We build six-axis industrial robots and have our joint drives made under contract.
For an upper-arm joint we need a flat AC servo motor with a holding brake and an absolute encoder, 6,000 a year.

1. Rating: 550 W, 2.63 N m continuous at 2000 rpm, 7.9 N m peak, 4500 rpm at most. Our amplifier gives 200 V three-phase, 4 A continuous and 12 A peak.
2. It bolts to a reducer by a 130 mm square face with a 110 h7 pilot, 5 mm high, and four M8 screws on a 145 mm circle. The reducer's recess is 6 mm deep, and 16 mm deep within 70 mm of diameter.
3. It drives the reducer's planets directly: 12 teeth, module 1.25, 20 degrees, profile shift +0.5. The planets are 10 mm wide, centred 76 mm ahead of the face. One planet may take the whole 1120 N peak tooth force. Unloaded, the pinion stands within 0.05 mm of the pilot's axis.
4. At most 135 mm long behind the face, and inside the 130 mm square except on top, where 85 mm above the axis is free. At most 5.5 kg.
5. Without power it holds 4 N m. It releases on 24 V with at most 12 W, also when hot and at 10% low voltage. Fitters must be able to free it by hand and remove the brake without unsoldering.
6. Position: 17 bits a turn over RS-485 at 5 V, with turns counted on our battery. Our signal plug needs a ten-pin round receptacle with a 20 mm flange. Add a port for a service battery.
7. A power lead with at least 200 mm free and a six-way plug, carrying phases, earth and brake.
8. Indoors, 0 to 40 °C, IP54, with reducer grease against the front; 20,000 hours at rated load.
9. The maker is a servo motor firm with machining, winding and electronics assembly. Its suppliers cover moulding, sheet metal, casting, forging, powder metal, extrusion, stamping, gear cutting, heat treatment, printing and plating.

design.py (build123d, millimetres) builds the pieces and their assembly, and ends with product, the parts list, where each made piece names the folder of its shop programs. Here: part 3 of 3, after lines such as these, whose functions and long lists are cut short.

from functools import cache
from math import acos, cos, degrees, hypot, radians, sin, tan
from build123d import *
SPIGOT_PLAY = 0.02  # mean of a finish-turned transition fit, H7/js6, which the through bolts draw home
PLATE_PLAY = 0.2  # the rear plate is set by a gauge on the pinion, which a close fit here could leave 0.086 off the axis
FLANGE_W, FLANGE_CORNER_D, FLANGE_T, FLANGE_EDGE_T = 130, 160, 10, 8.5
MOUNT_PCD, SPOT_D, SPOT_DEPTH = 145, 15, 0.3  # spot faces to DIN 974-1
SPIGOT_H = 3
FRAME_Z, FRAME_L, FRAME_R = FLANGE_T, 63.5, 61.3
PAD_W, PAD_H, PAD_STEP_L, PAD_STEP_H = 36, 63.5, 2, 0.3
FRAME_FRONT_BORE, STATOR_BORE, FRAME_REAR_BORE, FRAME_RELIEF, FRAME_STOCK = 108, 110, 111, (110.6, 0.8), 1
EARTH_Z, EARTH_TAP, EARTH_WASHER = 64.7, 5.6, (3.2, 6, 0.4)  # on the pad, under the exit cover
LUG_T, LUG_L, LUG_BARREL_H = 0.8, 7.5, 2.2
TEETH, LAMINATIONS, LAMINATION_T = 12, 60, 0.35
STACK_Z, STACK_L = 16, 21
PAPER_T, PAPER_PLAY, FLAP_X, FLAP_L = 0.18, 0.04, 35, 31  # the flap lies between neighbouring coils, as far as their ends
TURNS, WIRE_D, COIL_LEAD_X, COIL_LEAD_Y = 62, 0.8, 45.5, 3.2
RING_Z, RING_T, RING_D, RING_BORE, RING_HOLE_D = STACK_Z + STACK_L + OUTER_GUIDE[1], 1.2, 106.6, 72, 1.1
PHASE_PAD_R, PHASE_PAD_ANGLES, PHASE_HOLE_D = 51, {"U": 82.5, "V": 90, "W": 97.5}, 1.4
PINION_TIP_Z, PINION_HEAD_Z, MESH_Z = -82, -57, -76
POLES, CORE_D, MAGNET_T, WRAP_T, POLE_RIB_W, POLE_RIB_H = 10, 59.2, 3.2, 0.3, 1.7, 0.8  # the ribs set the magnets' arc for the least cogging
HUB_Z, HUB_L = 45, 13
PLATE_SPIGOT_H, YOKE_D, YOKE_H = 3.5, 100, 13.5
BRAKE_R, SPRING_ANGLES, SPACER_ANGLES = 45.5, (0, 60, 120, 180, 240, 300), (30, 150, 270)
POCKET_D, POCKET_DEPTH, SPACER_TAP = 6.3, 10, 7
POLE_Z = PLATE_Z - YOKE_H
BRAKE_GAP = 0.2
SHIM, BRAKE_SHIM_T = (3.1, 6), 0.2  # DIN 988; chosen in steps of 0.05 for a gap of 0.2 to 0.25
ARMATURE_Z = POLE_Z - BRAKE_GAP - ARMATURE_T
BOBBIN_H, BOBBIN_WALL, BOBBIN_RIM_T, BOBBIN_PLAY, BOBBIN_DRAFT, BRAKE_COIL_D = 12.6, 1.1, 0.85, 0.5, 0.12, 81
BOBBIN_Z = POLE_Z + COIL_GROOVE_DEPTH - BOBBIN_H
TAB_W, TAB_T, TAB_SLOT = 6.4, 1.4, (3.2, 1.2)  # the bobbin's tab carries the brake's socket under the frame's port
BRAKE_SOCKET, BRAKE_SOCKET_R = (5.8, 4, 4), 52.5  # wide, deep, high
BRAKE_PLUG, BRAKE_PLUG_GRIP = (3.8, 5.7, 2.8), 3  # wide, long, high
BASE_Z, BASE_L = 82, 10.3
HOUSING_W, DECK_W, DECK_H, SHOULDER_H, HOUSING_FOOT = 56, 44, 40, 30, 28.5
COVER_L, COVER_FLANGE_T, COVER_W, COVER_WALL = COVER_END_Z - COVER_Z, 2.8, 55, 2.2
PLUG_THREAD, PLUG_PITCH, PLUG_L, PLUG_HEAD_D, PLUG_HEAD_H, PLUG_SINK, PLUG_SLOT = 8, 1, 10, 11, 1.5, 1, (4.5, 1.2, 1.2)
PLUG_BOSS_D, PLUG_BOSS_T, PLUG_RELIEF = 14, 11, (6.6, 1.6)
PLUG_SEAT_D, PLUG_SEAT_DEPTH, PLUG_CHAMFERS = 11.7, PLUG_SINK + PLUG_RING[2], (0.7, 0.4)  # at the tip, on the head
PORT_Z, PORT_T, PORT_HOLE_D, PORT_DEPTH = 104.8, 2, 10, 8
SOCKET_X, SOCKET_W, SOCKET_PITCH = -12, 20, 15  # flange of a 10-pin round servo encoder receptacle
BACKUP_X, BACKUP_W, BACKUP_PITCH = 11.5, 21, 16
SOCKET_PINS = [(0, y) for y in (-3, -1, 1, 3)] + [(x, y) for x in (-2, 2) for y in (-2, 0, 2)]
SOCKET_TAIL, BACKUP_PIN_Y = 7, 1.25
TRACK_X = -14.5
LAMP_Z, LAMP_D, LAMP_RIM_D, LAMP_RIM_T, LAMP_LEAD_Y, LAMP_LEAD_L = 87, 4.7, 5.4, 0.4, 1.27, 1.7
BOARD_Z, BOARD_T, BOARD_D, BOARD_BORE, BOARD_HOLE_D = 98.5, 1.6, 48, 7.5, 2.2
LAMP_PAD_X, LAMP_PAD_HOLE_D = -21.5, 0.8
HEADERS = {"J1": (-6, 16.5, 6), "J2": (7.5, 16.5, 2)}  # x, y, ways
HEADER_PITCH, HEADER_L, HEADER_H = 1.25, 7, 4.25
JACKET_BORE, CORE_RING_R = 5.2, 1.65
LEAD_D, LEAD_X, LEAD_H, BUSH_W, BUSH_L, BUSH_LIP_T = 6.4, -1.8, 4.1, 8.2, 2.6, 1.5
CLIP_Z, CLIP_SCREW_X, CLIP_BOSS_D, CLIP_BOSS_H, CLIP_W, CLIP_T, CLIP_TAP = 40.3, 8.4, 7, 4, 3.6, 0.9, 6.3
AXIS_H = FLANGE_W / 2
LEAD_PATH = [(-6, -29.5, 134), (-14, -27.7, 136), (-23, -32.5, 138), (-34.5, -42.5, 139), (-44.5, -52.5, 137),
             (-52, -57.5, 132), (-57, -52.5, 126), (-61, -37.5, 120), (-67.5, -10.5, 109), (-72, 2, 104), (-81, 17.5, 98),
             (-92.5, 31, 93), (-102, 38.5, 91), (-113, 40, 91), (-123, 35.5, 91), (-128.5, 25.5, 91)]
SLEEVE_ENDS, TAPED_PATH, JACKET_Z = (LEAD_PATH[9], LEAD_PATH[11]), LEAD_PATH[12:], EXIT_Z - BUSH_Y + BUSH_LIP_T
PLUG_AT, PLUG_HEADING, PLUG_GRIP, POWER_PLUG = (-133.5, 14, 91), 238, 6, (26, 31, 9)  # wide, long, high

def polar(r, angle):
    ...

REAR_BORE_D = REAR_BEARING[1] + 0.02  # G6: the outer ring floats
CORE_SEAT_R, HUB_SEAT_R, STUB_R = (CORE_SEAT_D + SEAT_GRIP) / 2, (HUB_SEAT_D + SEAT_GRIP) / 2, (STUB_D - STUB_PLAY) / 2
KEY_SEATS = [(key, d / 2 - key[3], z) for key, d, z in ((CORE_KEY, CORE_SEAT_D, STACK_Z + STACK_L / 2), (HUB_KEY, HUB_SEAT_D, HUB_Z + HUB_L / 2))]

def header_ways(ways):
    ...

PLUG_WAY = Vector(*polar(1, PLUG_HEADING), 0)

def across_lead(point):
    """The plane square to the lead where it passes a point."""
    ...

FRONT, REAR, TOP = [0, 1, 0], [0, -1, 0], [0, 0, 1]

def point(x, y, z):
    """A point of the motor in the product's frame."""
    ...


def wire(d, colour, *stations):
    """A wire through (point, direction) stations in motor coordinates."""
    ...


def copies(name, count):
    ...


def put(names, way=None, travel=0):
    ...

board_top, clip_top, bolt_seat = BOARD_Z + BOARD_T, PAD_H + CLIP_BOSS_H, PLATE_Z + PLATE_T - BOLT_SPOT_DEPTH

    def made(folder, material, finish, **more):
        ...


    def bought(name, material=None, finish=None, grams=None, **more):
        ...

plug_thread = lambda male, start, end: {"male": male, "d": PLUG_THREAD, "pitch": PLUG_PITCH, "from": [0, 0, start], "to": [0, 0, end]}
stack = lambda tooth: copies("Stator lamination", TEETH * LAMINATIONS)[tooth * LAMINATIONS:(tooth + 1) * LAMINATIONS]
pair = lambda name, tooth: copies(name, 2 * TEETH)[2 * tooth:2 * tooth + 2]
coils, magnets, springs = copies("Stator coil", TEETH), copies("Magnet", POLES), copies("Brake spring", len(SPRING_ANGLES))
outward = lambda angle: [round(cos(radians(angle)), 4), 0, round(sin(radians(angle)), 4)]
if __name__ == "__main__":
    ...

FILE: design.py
    def tooth_steps(k):
        sheets, insulators, papers = stack(k), pair("Tooth insulator", k), pair("Slot paper", k)
        return {"group": f"tooth {k + 1}", "steps": [
            put(sheets[0]), *[put(sheet, REAR, 2) for sheet in sheets[1:]],
            put(papers, REAR, 30), put(insulators[0], FRONT, 20), put(insulators[1], REAR, 20),
            {"put": [coils[k]], "in_place": "wound"}]}

    # the six cores run from the plug through the jacket: the earth ends on the pad, the others turn down through the grommet
    lead_y, down, back, ahead = PAD_H + LEAD_H, (0, -1, 0), (0, 0, 1), (0, 0, -1)

    def core(angle):
        x, y = polar(CORE_RING_R, angle)
        hanging = [across_lead(PLUG_AT).offset(PLUG_GRIP), *[across_lead(p) for p in (PLUG_AT, *LEAD_PATH[::-1])]]
        in_motor = lambda v: (v.X, v.Z, -v.Y)
        stations = [(in_motor(plane.from_local_coords((x, -y)) + Vector(PLUG_AT) - Vector(0, 0, AXIS_H)), in_motor(-plane.z_dir)) for plane in hanging]
        return *stations, *[((LEAD_X + x, lead_y + y, z), back) for z in (CLIP_Z - CLIP_W / 2, JACKET_Z)]

    # each phase: its place in the jacket, its x and z in the grommet, and its height beside the armature
    phase_ways = ((270, -3.7, 57.8, 53.7), (150, -4, 59.6, 52), (210, -5.3, 58.3, 53.4))
    phases = [wire(1.6, colour, *core(place), ((x, PAD_H - 2, z), down), ((x, PAD_H - 5, z), down), ((x, y, ARMATURE_Z - 2), ahead),
                   ((*polar(PHASE_PAD_R, angle), RING_Z + RING_T), ahead))
              for (place, x, z, y), angle, colour in zip(phase_ways, PHASE_PAD_ANGLES.values(), ("red", "white", "blue"))]

    def spare_loop(out_x, name, k):
        """Once round behind the board and into a header, so that the cover lifts off far enough to unplug it."""
        x, y, ways = HEADERS[name]
        x += header_ways(ways)[k]
        bends = ((0, 20, 107.5, (0, -1, 0.3)), (0.3, 10, 111.5, back), (0.65, 17, 116, (0, 1, 0)), (1, 28.5, 109, ahead))
        return (*[((out_x + share * (x - out_x), bend_y, z), way) for share, bend_y, z, way in bends], ((x, y + HEADER_L / 2, board_top + 2), down))

    plug_top, plug_z = BRAKE_SOCKET_R + BRAKE_SOCKET[1] / 2 - BRAKE_PLUG_GRIP + BRAKE_PLUG[1], BOBBIN_Z - BRAKE_SOCKET[2] / 2
    brake_leads = [wire(1, "black", *core(place), ((aside, PAD_H + 1.5, plug_z), down), ((x, plug_top, plug_z), down))
                   for place, aside, x in zip((30, 90), (2.4, 3.7), header_ways(2))]
    tail_z = BOBBIN_Z + TAB_T + 1
    winding_ends = [wire(0.5, "yellow", ((x, BRAKE_SOCKET_R, tail_z), down), ((x, BRAKE_COIL_D / 2, tail_z), down)) for x in header_ways(2)]
    earth = wire(1.5, "green", *core(330), ((0, PAD_H + EARTH_WASHER[2] + LUG_BARREL_H, EARTH_Z - LUG_L + 1), back))
    signal_pins = sorted(SOCKET_PINS, key=lambda pin: (pin[0], -pin[1]))[2:8]
    signal_leads = [wire(0.8, colour, ((SOCKET_X + x, DECK_H - SOCKET_TAIL, PORT_Z - y), down), *spare_loop(k - 15.5, "J1", k))
                    for k, ((x, y), colour) in enumerate(zip(signal_pins, ("grey", "orange", "white", "blue", "black", "red")))]
    battery_leads = [wire(0.8, colour, ((BACKUP_X, DECK_H - 5, PORT_Z + y), down), *spare_loop(13 + k, "J2", k))
                     for k, (y, colour) in enumerate(zip((-BACKUP_PIN_Y, BACKUP_PIN_Y), ("grey", "orange")))]
    lamp_leads = [wire(0.6, colour, ((TRACK_X, y, LAMP_Z - LAMP_LEAD_L), ahead), (((TRACK_X + LAMP_PAD_X) / 2, y, BASE_Z + 0.8), (-1, 0, 0)),
                       ((LAMP_PAD_X, y, LAMP_Z), back), ((LAMP_PAD_X, y, BOARD_Z), back))
                  for y, colour in ((-LAMP_LEAD_Y, "black"), (LAMP_LEAD_Y, "red"))]

    product = {
        "name": "AC servo motor for a robot joint, 550 W, with brake and absolute encoder",
        "yearly": 6000,
        "pieces": {
            "Front flange": made("front_flange", "aluminium A380", "black paint"),
            "Frame": made("frame", "aluminium 6063-T6", "black paint"),
            "Rear plate": made("rear_plate", "mild steel S235", "#45422c paint"),
            "Pinion shaft": made("pinion_shaft", "alloy steel 42CrMo4", "#a9a183 steel"),
            "Bearing retainer": made("bearing_retainer", "steel DC01", "zinc steel"),
            "Stator lamination": made("stator_lamination", "electrical steel M270-35A", "steel"),
            "Tooth insulator": made("tooth_insulator", "PBT-GF30 V0", "#e8e2cf plastic"),
            "Connection board": made("connection_board", "FR4", "green plastic"),
            "Rotor core": made("rotor_core", "sintered steel", "steel"),
            "Brake hub": made("brake_hub", "sintered steel", "blackened steel"),
            "Brake disc": made("brake_disc", "stainless steel 430", "steel"),
            "Armature": made("armature", "steel DC01", "blackened steel"),
            "Brake plate": made("brake_plate", "steel DC01", "blackened steel"),
            "Brake spacer": made("brake_spacer", "stainless steel 303", "steel"),
            "Brake spring": made("brake_spring", "spring steel", "steel"),
            "Brake bobbin": made("brake_bobbin", "PBT-GF30 V0", "#e8e2cf plastic"),
            "Encoder base": made("encoder_base", "aluminium A380", "black paint"),
            "Encoder cover": made("encoder_cover", "aluminium A380", "black paint", threads=[plug_thread(False, COVER_L - PLUG_SEAT_DEPTH, COVER_L - PLUG_BOSS_T)]),
            "Cover gasket": made("cover_gasket", "rubber NBR", "black rubber"),
            "Centre plug": made("centre_plug", "brass C360", "nickel", threads=[plug_thread(True, -PLUG_RELIEF[1], -PLUG_L)]),
            "Narrow cover": made("narrow_cover", "PBT-GF30", "black plastic"),
            "Backup port": made("backup_port", "PBT-GF30", "black plastic"),
            "Backup cap": made("backup_cap", "rubber NBR", "black rubber"),
            "Disc hub": made("disc_hub", "stainless steel 430", "steel"),  # it grows with heat as the glass does, within 2 millionths a kelvin
            "Lamp holder": made("lamp_holder", "PBT-GF30", "black plastic"),
            "Encoder board": made("encoder_board", "FR4", "green plastic"),
            "Exit cover": made("exit_cover", "PBT-GF30 V0", "#2a2a2c plastic"),
            "Lead bush": made("lead_bush", "rubber NBR", "black rubber"),
            "Port grommet": made("port_grommet", "rubber NBR", "black rubber"),
            "Slot paper": bought(f"aramid slot paper {PAPER_T} mm, class H, cut and creased to size", "card", "#e9dcae plastic", 0.15, flexible=True),
            "Stator coil": bought(f"enamelled copper wire {WIRE_D} mm, class F, {TURNS} turns wound on the tooth, 4 A", "copper", "copper", 24),
            "Brake coil": bought("enamelled copper wire 0.3 mm, 1040 turns wound on the bobbin, 55 ohm, 24 V 10 W", "copper", "copper", 145),
            # five with north outward and five with south, in turn
            "Magnet": bought(f"arc magnet NdFeB N42UH, parallel magnetised, nickel plated, 17.5 x {STACK_L} x {MAGNET_T}", "steel", "nickel", 8.9),
            "Magnet wrap": bought("aramid roving in epoxy", "fabric", "#c9a63a plastic", 2),
            "Brake lining": bought("resin-bonded friction lining 84 x 70 x 1, friction 0.35 at least", "bakelite", "#5a4632 plastic", 3.4),  # filled phenolic
            # each rotor gets its own amount and place in both grooves, to grade G2.5
            "Balancing putty": bought("UV-curing balancing resin, filled", "resin", "#3f6fb0 plastic", 0.3),
            # both bearings are sealed and greased for life; their balls go with the outer ring
            "Front bearing outer ring": bought("BEARING 6205", grams=88),
            "Front bearing inner ring": bought("BEARING 6205", grams=40),
            "Rear bearing outer ring": bought("BEARING 6202", grams=33),
            "Rear bearing inner ring": bought("BEARING 6202", grams=12),
            "Shaft seal": bought("double-lip radial shaft seal 24 x 37 x 7, FKM", "rubber FKM", "#5b3a29 rubber", 8),
            "Wave spring": bought("wave spring washer for bearing 6202, 28 x 34.6 x 0.45, free height 3.3, 88 N at 2", "spring steel", "blackened steel", 1.2, flexible=True),
            "Key": bought("parallel key DIN 6885 A 6 x 6 x 12", "steel C45", "steel", 3),
            "Core key": bought("parallel key DIN 6885 A 8 x 7 x 20", "steel C45", "steel", 8),
            "Stator key": bought("parallel key DIN 6885 B 3 x 3 x 20", "steel C45", "steel", 1.4),
            "Circlip": bought("circlip DIN 471 25 x 1.2", "spring steel", "blackened steel", 1.9, flexible=True),
            "Bond pin": bought("slotted spring pin ISO 8752 3 x 8", "spring steel", "zinc steel", 0.3),
            "Board dowel": bought("ISO2338 2.5x6"),
            "Through bolt": bought("ISO4762 M5x75", finish="#8d8776 steel"),
            "Bolt washer": bought("serrated conical contact washer for M5 cap screws, 5.3 x 8.6", "spring steel", "zinc steel", 0.2),
            "Retainer screw": bought("ISO10642 M3x10"),
            "Brake screw": bought("ISO10642 M3x16"),
            "Brake shim": bought(f"shim ring DIN 988 3 x 6 x {BRAKE_SHIM_T}", "steel", "steel", 0.03),
            "Plug ring": bought("sealing ring DIN 7603 A 8 x 11.5 x 1", "aluminium", "aluminium", 0.13),
            "Earth washer": bought("serrated lock washer DIN 6798 A 3.2", "spring steel", "zinc steel", 0.06),
            "Release plug": bought("ISO4026 M5x5", finish="blackened steel"),
            "Earth lug": bought("crimp ring terminal M3 for 0.75 mm2, tinned", "copper", "tin", 0.4),
            "Earth screw": bought("ISO7045 M3x6"),
            "Brake socket": bought("2-way keyed side-entry pin header, 1.25 mm pitch, 50 V 1 A", "PA6", "#ece6d2 plastic", 0.1),
            "Brake plug": bought("2-way keyed crimp plug with friction lock, 1.25 mm pitch, for AWG 26, 50 V 1 A", "PA6", "#ece6d2 plastic", 0.06),
            "Base O-ring": bought("ORING 48x1.5", "rubber NBR"),
            "Port O-ring": bought("ORING 10x1", "rubber NBR"),
            "Cover O-ring": bought("ORING 5x1", "rubber NBR"),
            "Base screw": bought("ISO4762 M3x10"),
            "Holder screw": bought("ISO7045 M2x5"),
            "Board screw": bought("ISO7045 M2x6"),
            "Hub screw": bought("ISO4762 M3x10"),
            "Hub set screw": bought("ISO4026 M3x5"),
            "Cover screw": bought("ISO4762 M2x8", finish="blackened steel"),
            "Deck screw": bought("ISO4762 M2.5x6", finish="nickel"),
            "Deck washer": bought("spring washer DIN 127 M2.5", "spring steel", "nickel", 0.07),
            "Exit screw": bought("ISO7045 M2x8", finish="blackened steel"),
            "Clip screw": bought("ISO7045 M3x10", finish="brass"),
            "Clip washer": bought("small washer ISO 7092 M3", "steel", "brass", 0.08),
            "Encoder lamp": bought("infrared LED 850 nm 20 mA, TO-46 with collimating lens", "steel", "nickel", 0.3),
            "Code disc": bought("chrome-on-glass nonius code disc 35 x 12.2 x 1, 256 periods", "glass", "clear", 2.1),
            "Counting magnet": bought("bonded NdFeB ring magnet 17 x 12 x 1.4, two poles across its diameter", "ferrite", "#303030 plastic", 1),
            "Signal header": bought("JST GH 6-way side-entry header with its keyed plug, 1 A", "PA6", "#ece6d2 plastic", 0.4),
            "Battery header": bought("JST GH 2-way side-entry header with its keyed plug, 1 A", "PA6", "#ece6d2 plastic", 0.2),
            "Signal socket": bought("10-pin round encoder receptacle, 20 mm flange, 3 A, IP67", "zinc", "#77736a steel", 6),
            "Socket insert": bought("10-pin round encoder receptacle, 20 mm flange, 3 A, IP67", "PBT-GF30", "#b9b29a plastic", 1),
            "Backup socket": bought("2-way keyed battery receptacle, 2.5 mm pitch, 3 A", "PA6", "#ece6d2 plastic", 0.4),
            "Sealant": bought("silicone sealant", "silicone", "#202022 plastic", 0.1),
            "Lead clip": bought("nylon cable tie 3.6 mm with M3 mounting head, 180 N", "PA6", "#e6e2cc plastic", 0.3),
            "Power lead": bought("robot cable 4 x 0.75 mm2 + 2 x AWG 26, 600 V, 6.4 mm", "rubber CR", "#3a3a3c rubber", 17),
            "Lead sleeve": bought("shrink sleeve 9.5 / 4.8", "rubber", "#2e2e30 rubber", 0.6),
            "Power plug": bought("6-way keyed power plug with crimp contacts, 250 V 15 A", "PA6", "#f2efe4 plastic", 11),
            "Tape wrap": bought("PVC insulating tape 19 mm", "PVC", "#e2451c plastic", 2.5),
        },
        "bodies": {
            "frame": ["Front flange-1"],
            # the lined disc turns with the hub, but floats along it by the brake's gap
            "rotor": ["Pinion shaft-1", "Front bearing inner ring-1", "Rear bearing inner ring-1", "Core key-1", "Key-1", "Circlip-1",
                      "Rotor core-1", *copies("Balancing putty", 2), *magnets, "Magnet wrap-1", "Brake hub-1", "Brake disc-1", *copies("Brake lining", 2),
                      "Disc hub-1", "Code disc-1", "Counting magnet-1", "Hub screw-1", "Hub set screw-1"],
            "armature": ["Armature-1"],
        },
        # screws with no spring washer are set in threadlocker, and the frame's two joints and the mounting face take liquid gasket;
        "joins": [
            *[[a, b, "glue"] for k in range(TEETH) for a, b in zip(stack(k), stack(k)[1:])],  # self-bonding varnish
            *[[stack(k)[LAMINATIONS // 2], "Frame-1", "glue"] for k in range(TEETH)],
            ["Stator key-1", "Frame-1", "glue"], ["Bond pin-1", "Front flange-1", "press"], ["Bond pin-1", "Frame-1", "press"],
            *[[sheet, half, "glue"] for k in range(TEETH) for sheet, half in zip((stack(k)[0], stack(k)[-1]), pair("Tooth insulator", k))],
            *[[lining, stack(k)[LAMINATIONS // 2], "glue"] for k in range(TEETH) for lining in pair("Slot paper", k)],
            *[[coils[k], half, "glue"] for k in range(TEETH) for half in pair("Tooth insulator", k)],
            *[[name, "Connection board-1", "solder"] for name in coils],
            *[[name, "Pinion shaft-1", "press"] for name in ("Rotor core-1", "Brake hub-1", "Core key-1", "Key-1")],
            *[[name, "Rotor core-1", "glue"] for name in copies("Balancing putty", 2)],
            ["Front bearing inner ring-1", "Pinion shaft-1", "press"], ["Rear bearing inner ring-1", "Pinion shaft-1", "press"],
            ["Shaft seal-1", "Front flange-1", "press"],
            *[[name, "Rotor core-1", "glue"] for name in magnets], ["Magnet wrap-1", "Magnet-1", "glue"],
            *[[name, "Brake disc-1", "glue"] for name in copies("Brake lining", 2)],
            ["Brake coil-1", "Brake bobbin-1", "glue"], ["Brake bobbin-1", "Rear plate-1", "glue"],  # potted in epoxy
            ["Brake socket-1", "Brake bobbin-1", "glue"], ["Brake plug-1", "Brake socket-1", "press"],
            ["Code disc-1", "Disc hub-1", "glue"], ["Counting magnet-1", "Disc hub-1", "glue"], ["Encoder lamp-1", "Lamp holder-1", "glue"],
            *[[name, "Encoder base-1", "press"] for name in copies("Board dowel", 2)],
            ["Signal header-1", "Encoder board-1", "solder"], ["Battery header-1", "Encoder board-1", "solder"],
            ["Backup socket-1", "Backup port-1", "glue"], ["Backup cap-1", "Backup port-1", "press"],
            ["Sealant-1", "Frame-1", "glue"], ["Power lead-1", "Lead clip-1", "clamp"], ["Tape wrap-1", "Power plug-1", "glue"],
            ["Port grommet-1", "Frame-1", "press"],
            ["Lead bush-1", "Power lead-1", "glue"],  # bonded over 80 mm2: a pull goes through its lip into the exit cover
            ["Power plug-1", "Power lead-1", "crimp"],  # its six contacts are crimped on the cores, not on the jacket
            ["Lead sleeve-1", "Power lead-1", "press"],  # shrunk on by heat
        ],
        "joints": [
            # at 120 deg C and 21.6 V the coil has 290 ampere-turns: against the springs' 186 N it pulls 500 N at the new gap, 370 N at 0.25,
            # and still lifts at 0.39; the brake is no axis, so it isn't among the drives
            {"name": "brake", "type": "slide", "on": "frame", "moves": "armature", "at": point(0, 0, ARMATURE_Z), "axis": REAR, "range": [0, BRAKE_GAP]},
            {"name": "shaft", "type": "hinge", "on": "frame", "moves": "rotor", "at": point(0, 0, 0), "axis": FRONT, "after": {"brake": BRAKE_GAP}},
        ],
        "stops": [{"joint": "brake", "at": 0, "between": ["Armature-1", "Brake lining-2"]},
                  {"joint": "brake", "at": BRAKE_GAP, "between": ["Armature-1", "Rear plate-1"]}],
        # six springs of 31 N on two faces at 38.6 mm, friction 0.35: the brake holds 5 N m, and the rated torque down to friction 0.19
        "springs": [{"copy": name, "from": ["frame", point(*polar(BRAKE_R, a), POLE_Z + POCKET_DEPTH)],
                     "to": ["armature", point(*polar(BRAKE_R, a), POLE_Z - BRAKE_GAP)]} for name, a in zip(springs, SPRING_ANGLES)],
        "drives": [
            # 248 turns a phase and 0.29 mWb a pole give 0.69 N m an ampere when warm; 4 A rated, 12 A peak, 4500 rpm at most
            {"joint": "shaft", "by": ["Stator coil-1", "Magnet-1"], "rated": 2.63, "peak": 7.9, "speed": 27000, "brake": True},
        ],
        # Rails, all from the robot's cabinet, which holds their fuses and the overload cut-out, and whose stop circuit cuts the first two:
        #   200 V three-phase, 4 A rated, 12 A peak: amplifier > power plug > lead > U, V, W cores (0.75 mm2) > connection board > coils, in star
        #   24 V, 0.42 A: brake output > power plug > two brake cores > brake plug and socket > brake coil; with no power the springs hold the shaft
        #   earth: power plug > green core > lug on a bare spot of the frame > spring pin > flange > through bolts > serrated washers > rear plate
        #   5 V, 0.1 A, and the RS-485 pair: amplifier > signal socket > J1 > encoder board > lamp (two leads), interpolator, line driver
        #   3.6 V, 10 uA: robot's battery > signal socket > J1, or service battery > backup socket > J2; it feeds the turn counter only
        "cables": [*phases, *brake_leads, *winding_ends, earth, *signal_leads, *battery_leads, *lamp_leads],
        # Wires have no steps here: the three phases are soldered on as the lead joins the wound frame, the lamp's leads
        # are soldered once the board is on, and the cover's are plugged in before it closes
        "order": [
            *[tooth_steps(k) for k in range(TEETH)],
            {"group": "stator", "steps": [put("@tooth 1"), *[put(f"@tooth {k + 1}", REAR, 40) for k in range(1, TEETH)],
                                          put("Connection board-1", REAR, 10), put("Stator key-1", outward(0), 5)]},
            {"group": "wound frame", "steps": [
                put("Frame-1"), put("@stator", REAR, 70),  # with the frame at 160 deg C; the whole is then varnished under vacuum, and the front register bored
                put("Port grommet-1", TOP, 12), put("Lead bush-1", TOP, 10), put("Lead clip-1", TOP, 10), put("Clip washer-1", TOP, 5), put("Clip screw-1", TOP, 15),
                {"put": ["Power lead-1"], "in_place": "threaded"}, {"put": ["Lead sleeve-1"], "in_place": "threaded"},
                put("Power plug-1", list(PLUG_WAY), 30), {"put": ["Tape wrap-1"], "in_place": "wound"}]},
            {"group": "rotor", "steps": [
                put("Pinion shaft-1"), put("Core key-1", TOP, 10), put("Rotor core-1", REAR, 80),
                *[put(name, outward(360 / POLES * k), 10) for k, name in enumerate(magnets)], {"put": ["Magnet wrap-1"], "in_place": "wound"},
                put("Key-1", TOP, 30), put("Brake hub-1", REAR, 50), {"put": copies("Balancing putty", 2), "in_place": "poured"},  # on the balancing machine
                put(["Rear bearing outer ring-1", "Rear bearing inner ring-1"], REAR, 35)]},
            {"group": "lined disc", "steps": [put("Brake disc-1"), put("Brake lining-1", FRONT, 5), put("Brake lining-2", REAR, 5)]},
            {"group": "brake coil", "steps": [put("Brake bobbin-1"), put("Brake socket-1", FRONT, 5), {"put": ["Brake coil-1"], "in_place": "wound"}]},
            {"group": "brake", "steps": [
                put("Rear plate-1"), put("@brake coil", FRONT, 15), put(springs, FRONT, 15), put("Armature-1", FRONT, 10),
                put(copies("Brake shim", 3), FRONT, 10), put(copies("Brake spacer", 3), FRONT, 10), put("@lined disc", FRONT, 10), put("Brake plate-1", FRONT, 10),
                put(copies("Brake screw", 3), FRONT, 20)]},
            {"group": "lamp", "steps": [put("Lamp holder-1"), put("Encoder lamp-1", FRONT, 15)]},
            {"group": "base", "steps": [put("Encoder base-1"), put(copies("Board dowel", 2), REAR, 8)]},
            {"group": "board", "steps": [put("Encoder board-1"), put(["Signal header-1", "Battery header-1"], REAR, 5)]},
            {"group": "port", "steps": [put("Backup port-1"), put("Backup socket-1", TOP, 20)]},
            {"group": "cover", "steps": [
                put("Encoder cover-1"), put(copies("Port O-ring", 2), TOP, 5), put(["Signal socket-1", "Socket insert-1"], TOP, 15), put("@port", TOP, 15),
                put(copies("Deck washer", 8), TOP, 20), put(copies("Deck screw", 8), TOP, 20), put("Backup cap-1", TOP, 15)]},
            put("Front flange-1"), put("Bond pin-1", REAR, 10),
            put(["Front bearing outer ring-1", "Front bearing inner ring-1"], REAR, 20),
            put("Bearing retainer-1", REAR, 10), put(copies("Retainer screw", 4), REAR, 15),
            put("@rotor", REAR, 105), put("Circlip-1", FRONT, 90), put("Shaft seal-1", FRONT, 85),
            put("@wound frame", REAR, 90),
            # Two M3 screws of the fixture hold the armature back through the release holes, so that the disc is free. The rear bearing passes
            # the disc and guides the plate; the shaft is then turned until the hub's splines drop in. The brake comes off the same way.
            # The through bolts are tightened once the plate is set by the gauge on the pinion; only then do the two M3 screws come out.
            put("@brake", REAR, 45), put(copies("Bolt washer", 4), REAR, 5), put(copies("Through bolt", 4), REAR, 80),
            put(copies("Release plug", 2), REAR, 10),
            put("Brake plug-1", TOP, 20), *[put(f"Earth {name}-1", TOP, 10) for name in ("washer", "lug", "screw")],
            put("Exit cover-1", TOP, 12), put(copies("Exit screw", 2), TOP, 15), {"put": ["Sealant-1"], "in_place": "poured"},
            put("Wave spring-1", REAR, 20), put("Base O-ring-1", REAR, 20), put("@base", REAR, 25), put(copies("Base screw", 4), REAR, 30),
            put("@lamp", REAR, 20), put(copies("Holder screw", 2), REAR, 25),
            put("Disc hub-1", REAR, 20), put("Hub screw-1", REAR, 15), put("Hub set screw-1", TOP, 45),
            # the disc's tracks are centred to 0.005 on the turning shaft, under a microscope, before its glue is cured
            put("Code disc-1", REAR, 10), put("Counting magnet-1", REAR, 10),
            put("@board", REAR, 10), put(copies("Board screw", 3), REAR, 10),  # the interpolator is then calibrated, and its zero set to the rotor's poles
            put("Cover gasket-1", REAR, 15), put("@cover", REAR, 20), put(copies("Cover screw", 4), REAR, 35),
            put("Plug ring-1", REAR, 5), put("Centre plug-1", REAR, 15),
            put("Cover O-ring-1", TOP, 5), put("Narrow cover-1", TOP, 10), put(copies("Deck washer", 10)[8:], TOP, 10), put(copies("Deck screw", 10)[8:], TOP, 15),
        ],
        "show": [{"move": {"brake": BRAKE_GAP}, "seconds": 0.5}, {"move": {"shaft": 720}, "seconds": 2.5}, {"move": {"shaft": -360}, "seconds": 2},
                 {"move": {"shaft": 0}, "seconds": 1}, {"move": {"brake": 0}, "seconds": 0.5}],
        # the two press fits on the shaft are held closely: neither comes loose, and neither splits its keyway
        "tolerances": {
            "Rotor core": {"features": [{"at": [0, 0, STACK_L / 2], "size": "JS6"}]},
            "Brake hub": {"features": [{"at": [0, 0, HUB_L / 2], "size": "JS6"}]},
            "Pinion shaft": {"features": [{"at": [0, -r, z], "size": "js5"} for r, (_, _, z) in zip((CORE_SEAT_R, HUB_SEAT_R), KEY_SEATS)]},
            # the rear plate's register leaves room to set the pinion on the pilot's axis; the front register and the rear bearing's seat are close
            "Front flange": {"features": [{"at": [0, (SPIGOT_PLAY - FRAME_FRONT_BORE) / 2, FLANGE_T + SPIGOT_H / 2], "size": "js6"}]},
            "Frame": {"features": [{"at": [0, -d / 2, z], "size": "JS7"}
                                   for d, z in ((FRAME_FRONT_BORE, SPIGOT_H / 2), (FRAME_REAR_BORE, FRAME_L - PLATE_SPIGOT_H / 2))]},
            "Rear plate": {"features": [{"at": [0, (PLATE_PLAY - FRAME_REAR_BORE) / 2, -PLATE_SPIGOT_H / 2], "size": "js7"},
                                        {"at": [0, -REAR_BORE_D / 2, -YOKE_H / 2], "size": "JS6"}]},
        },
        "stands": False, "mounted": ["Front flange-1"], "part_of": "industrial robot",
        "spec": {
            "grams": 5000,
            "volts": 200, "watts": 550,
            "mates": [["Front flange-1", f"PCD {MOUNT_PCD}"]],
            "loads": [{"joint": "shaft", "newton_metres": 7.9},
                      {"on": "Pinion shaft-1", "newtons": 1120, "way": [1, 0, 0], "at": point(0, 0, MESH_Z)}],  # peak torque on one planet gear
        },
    }
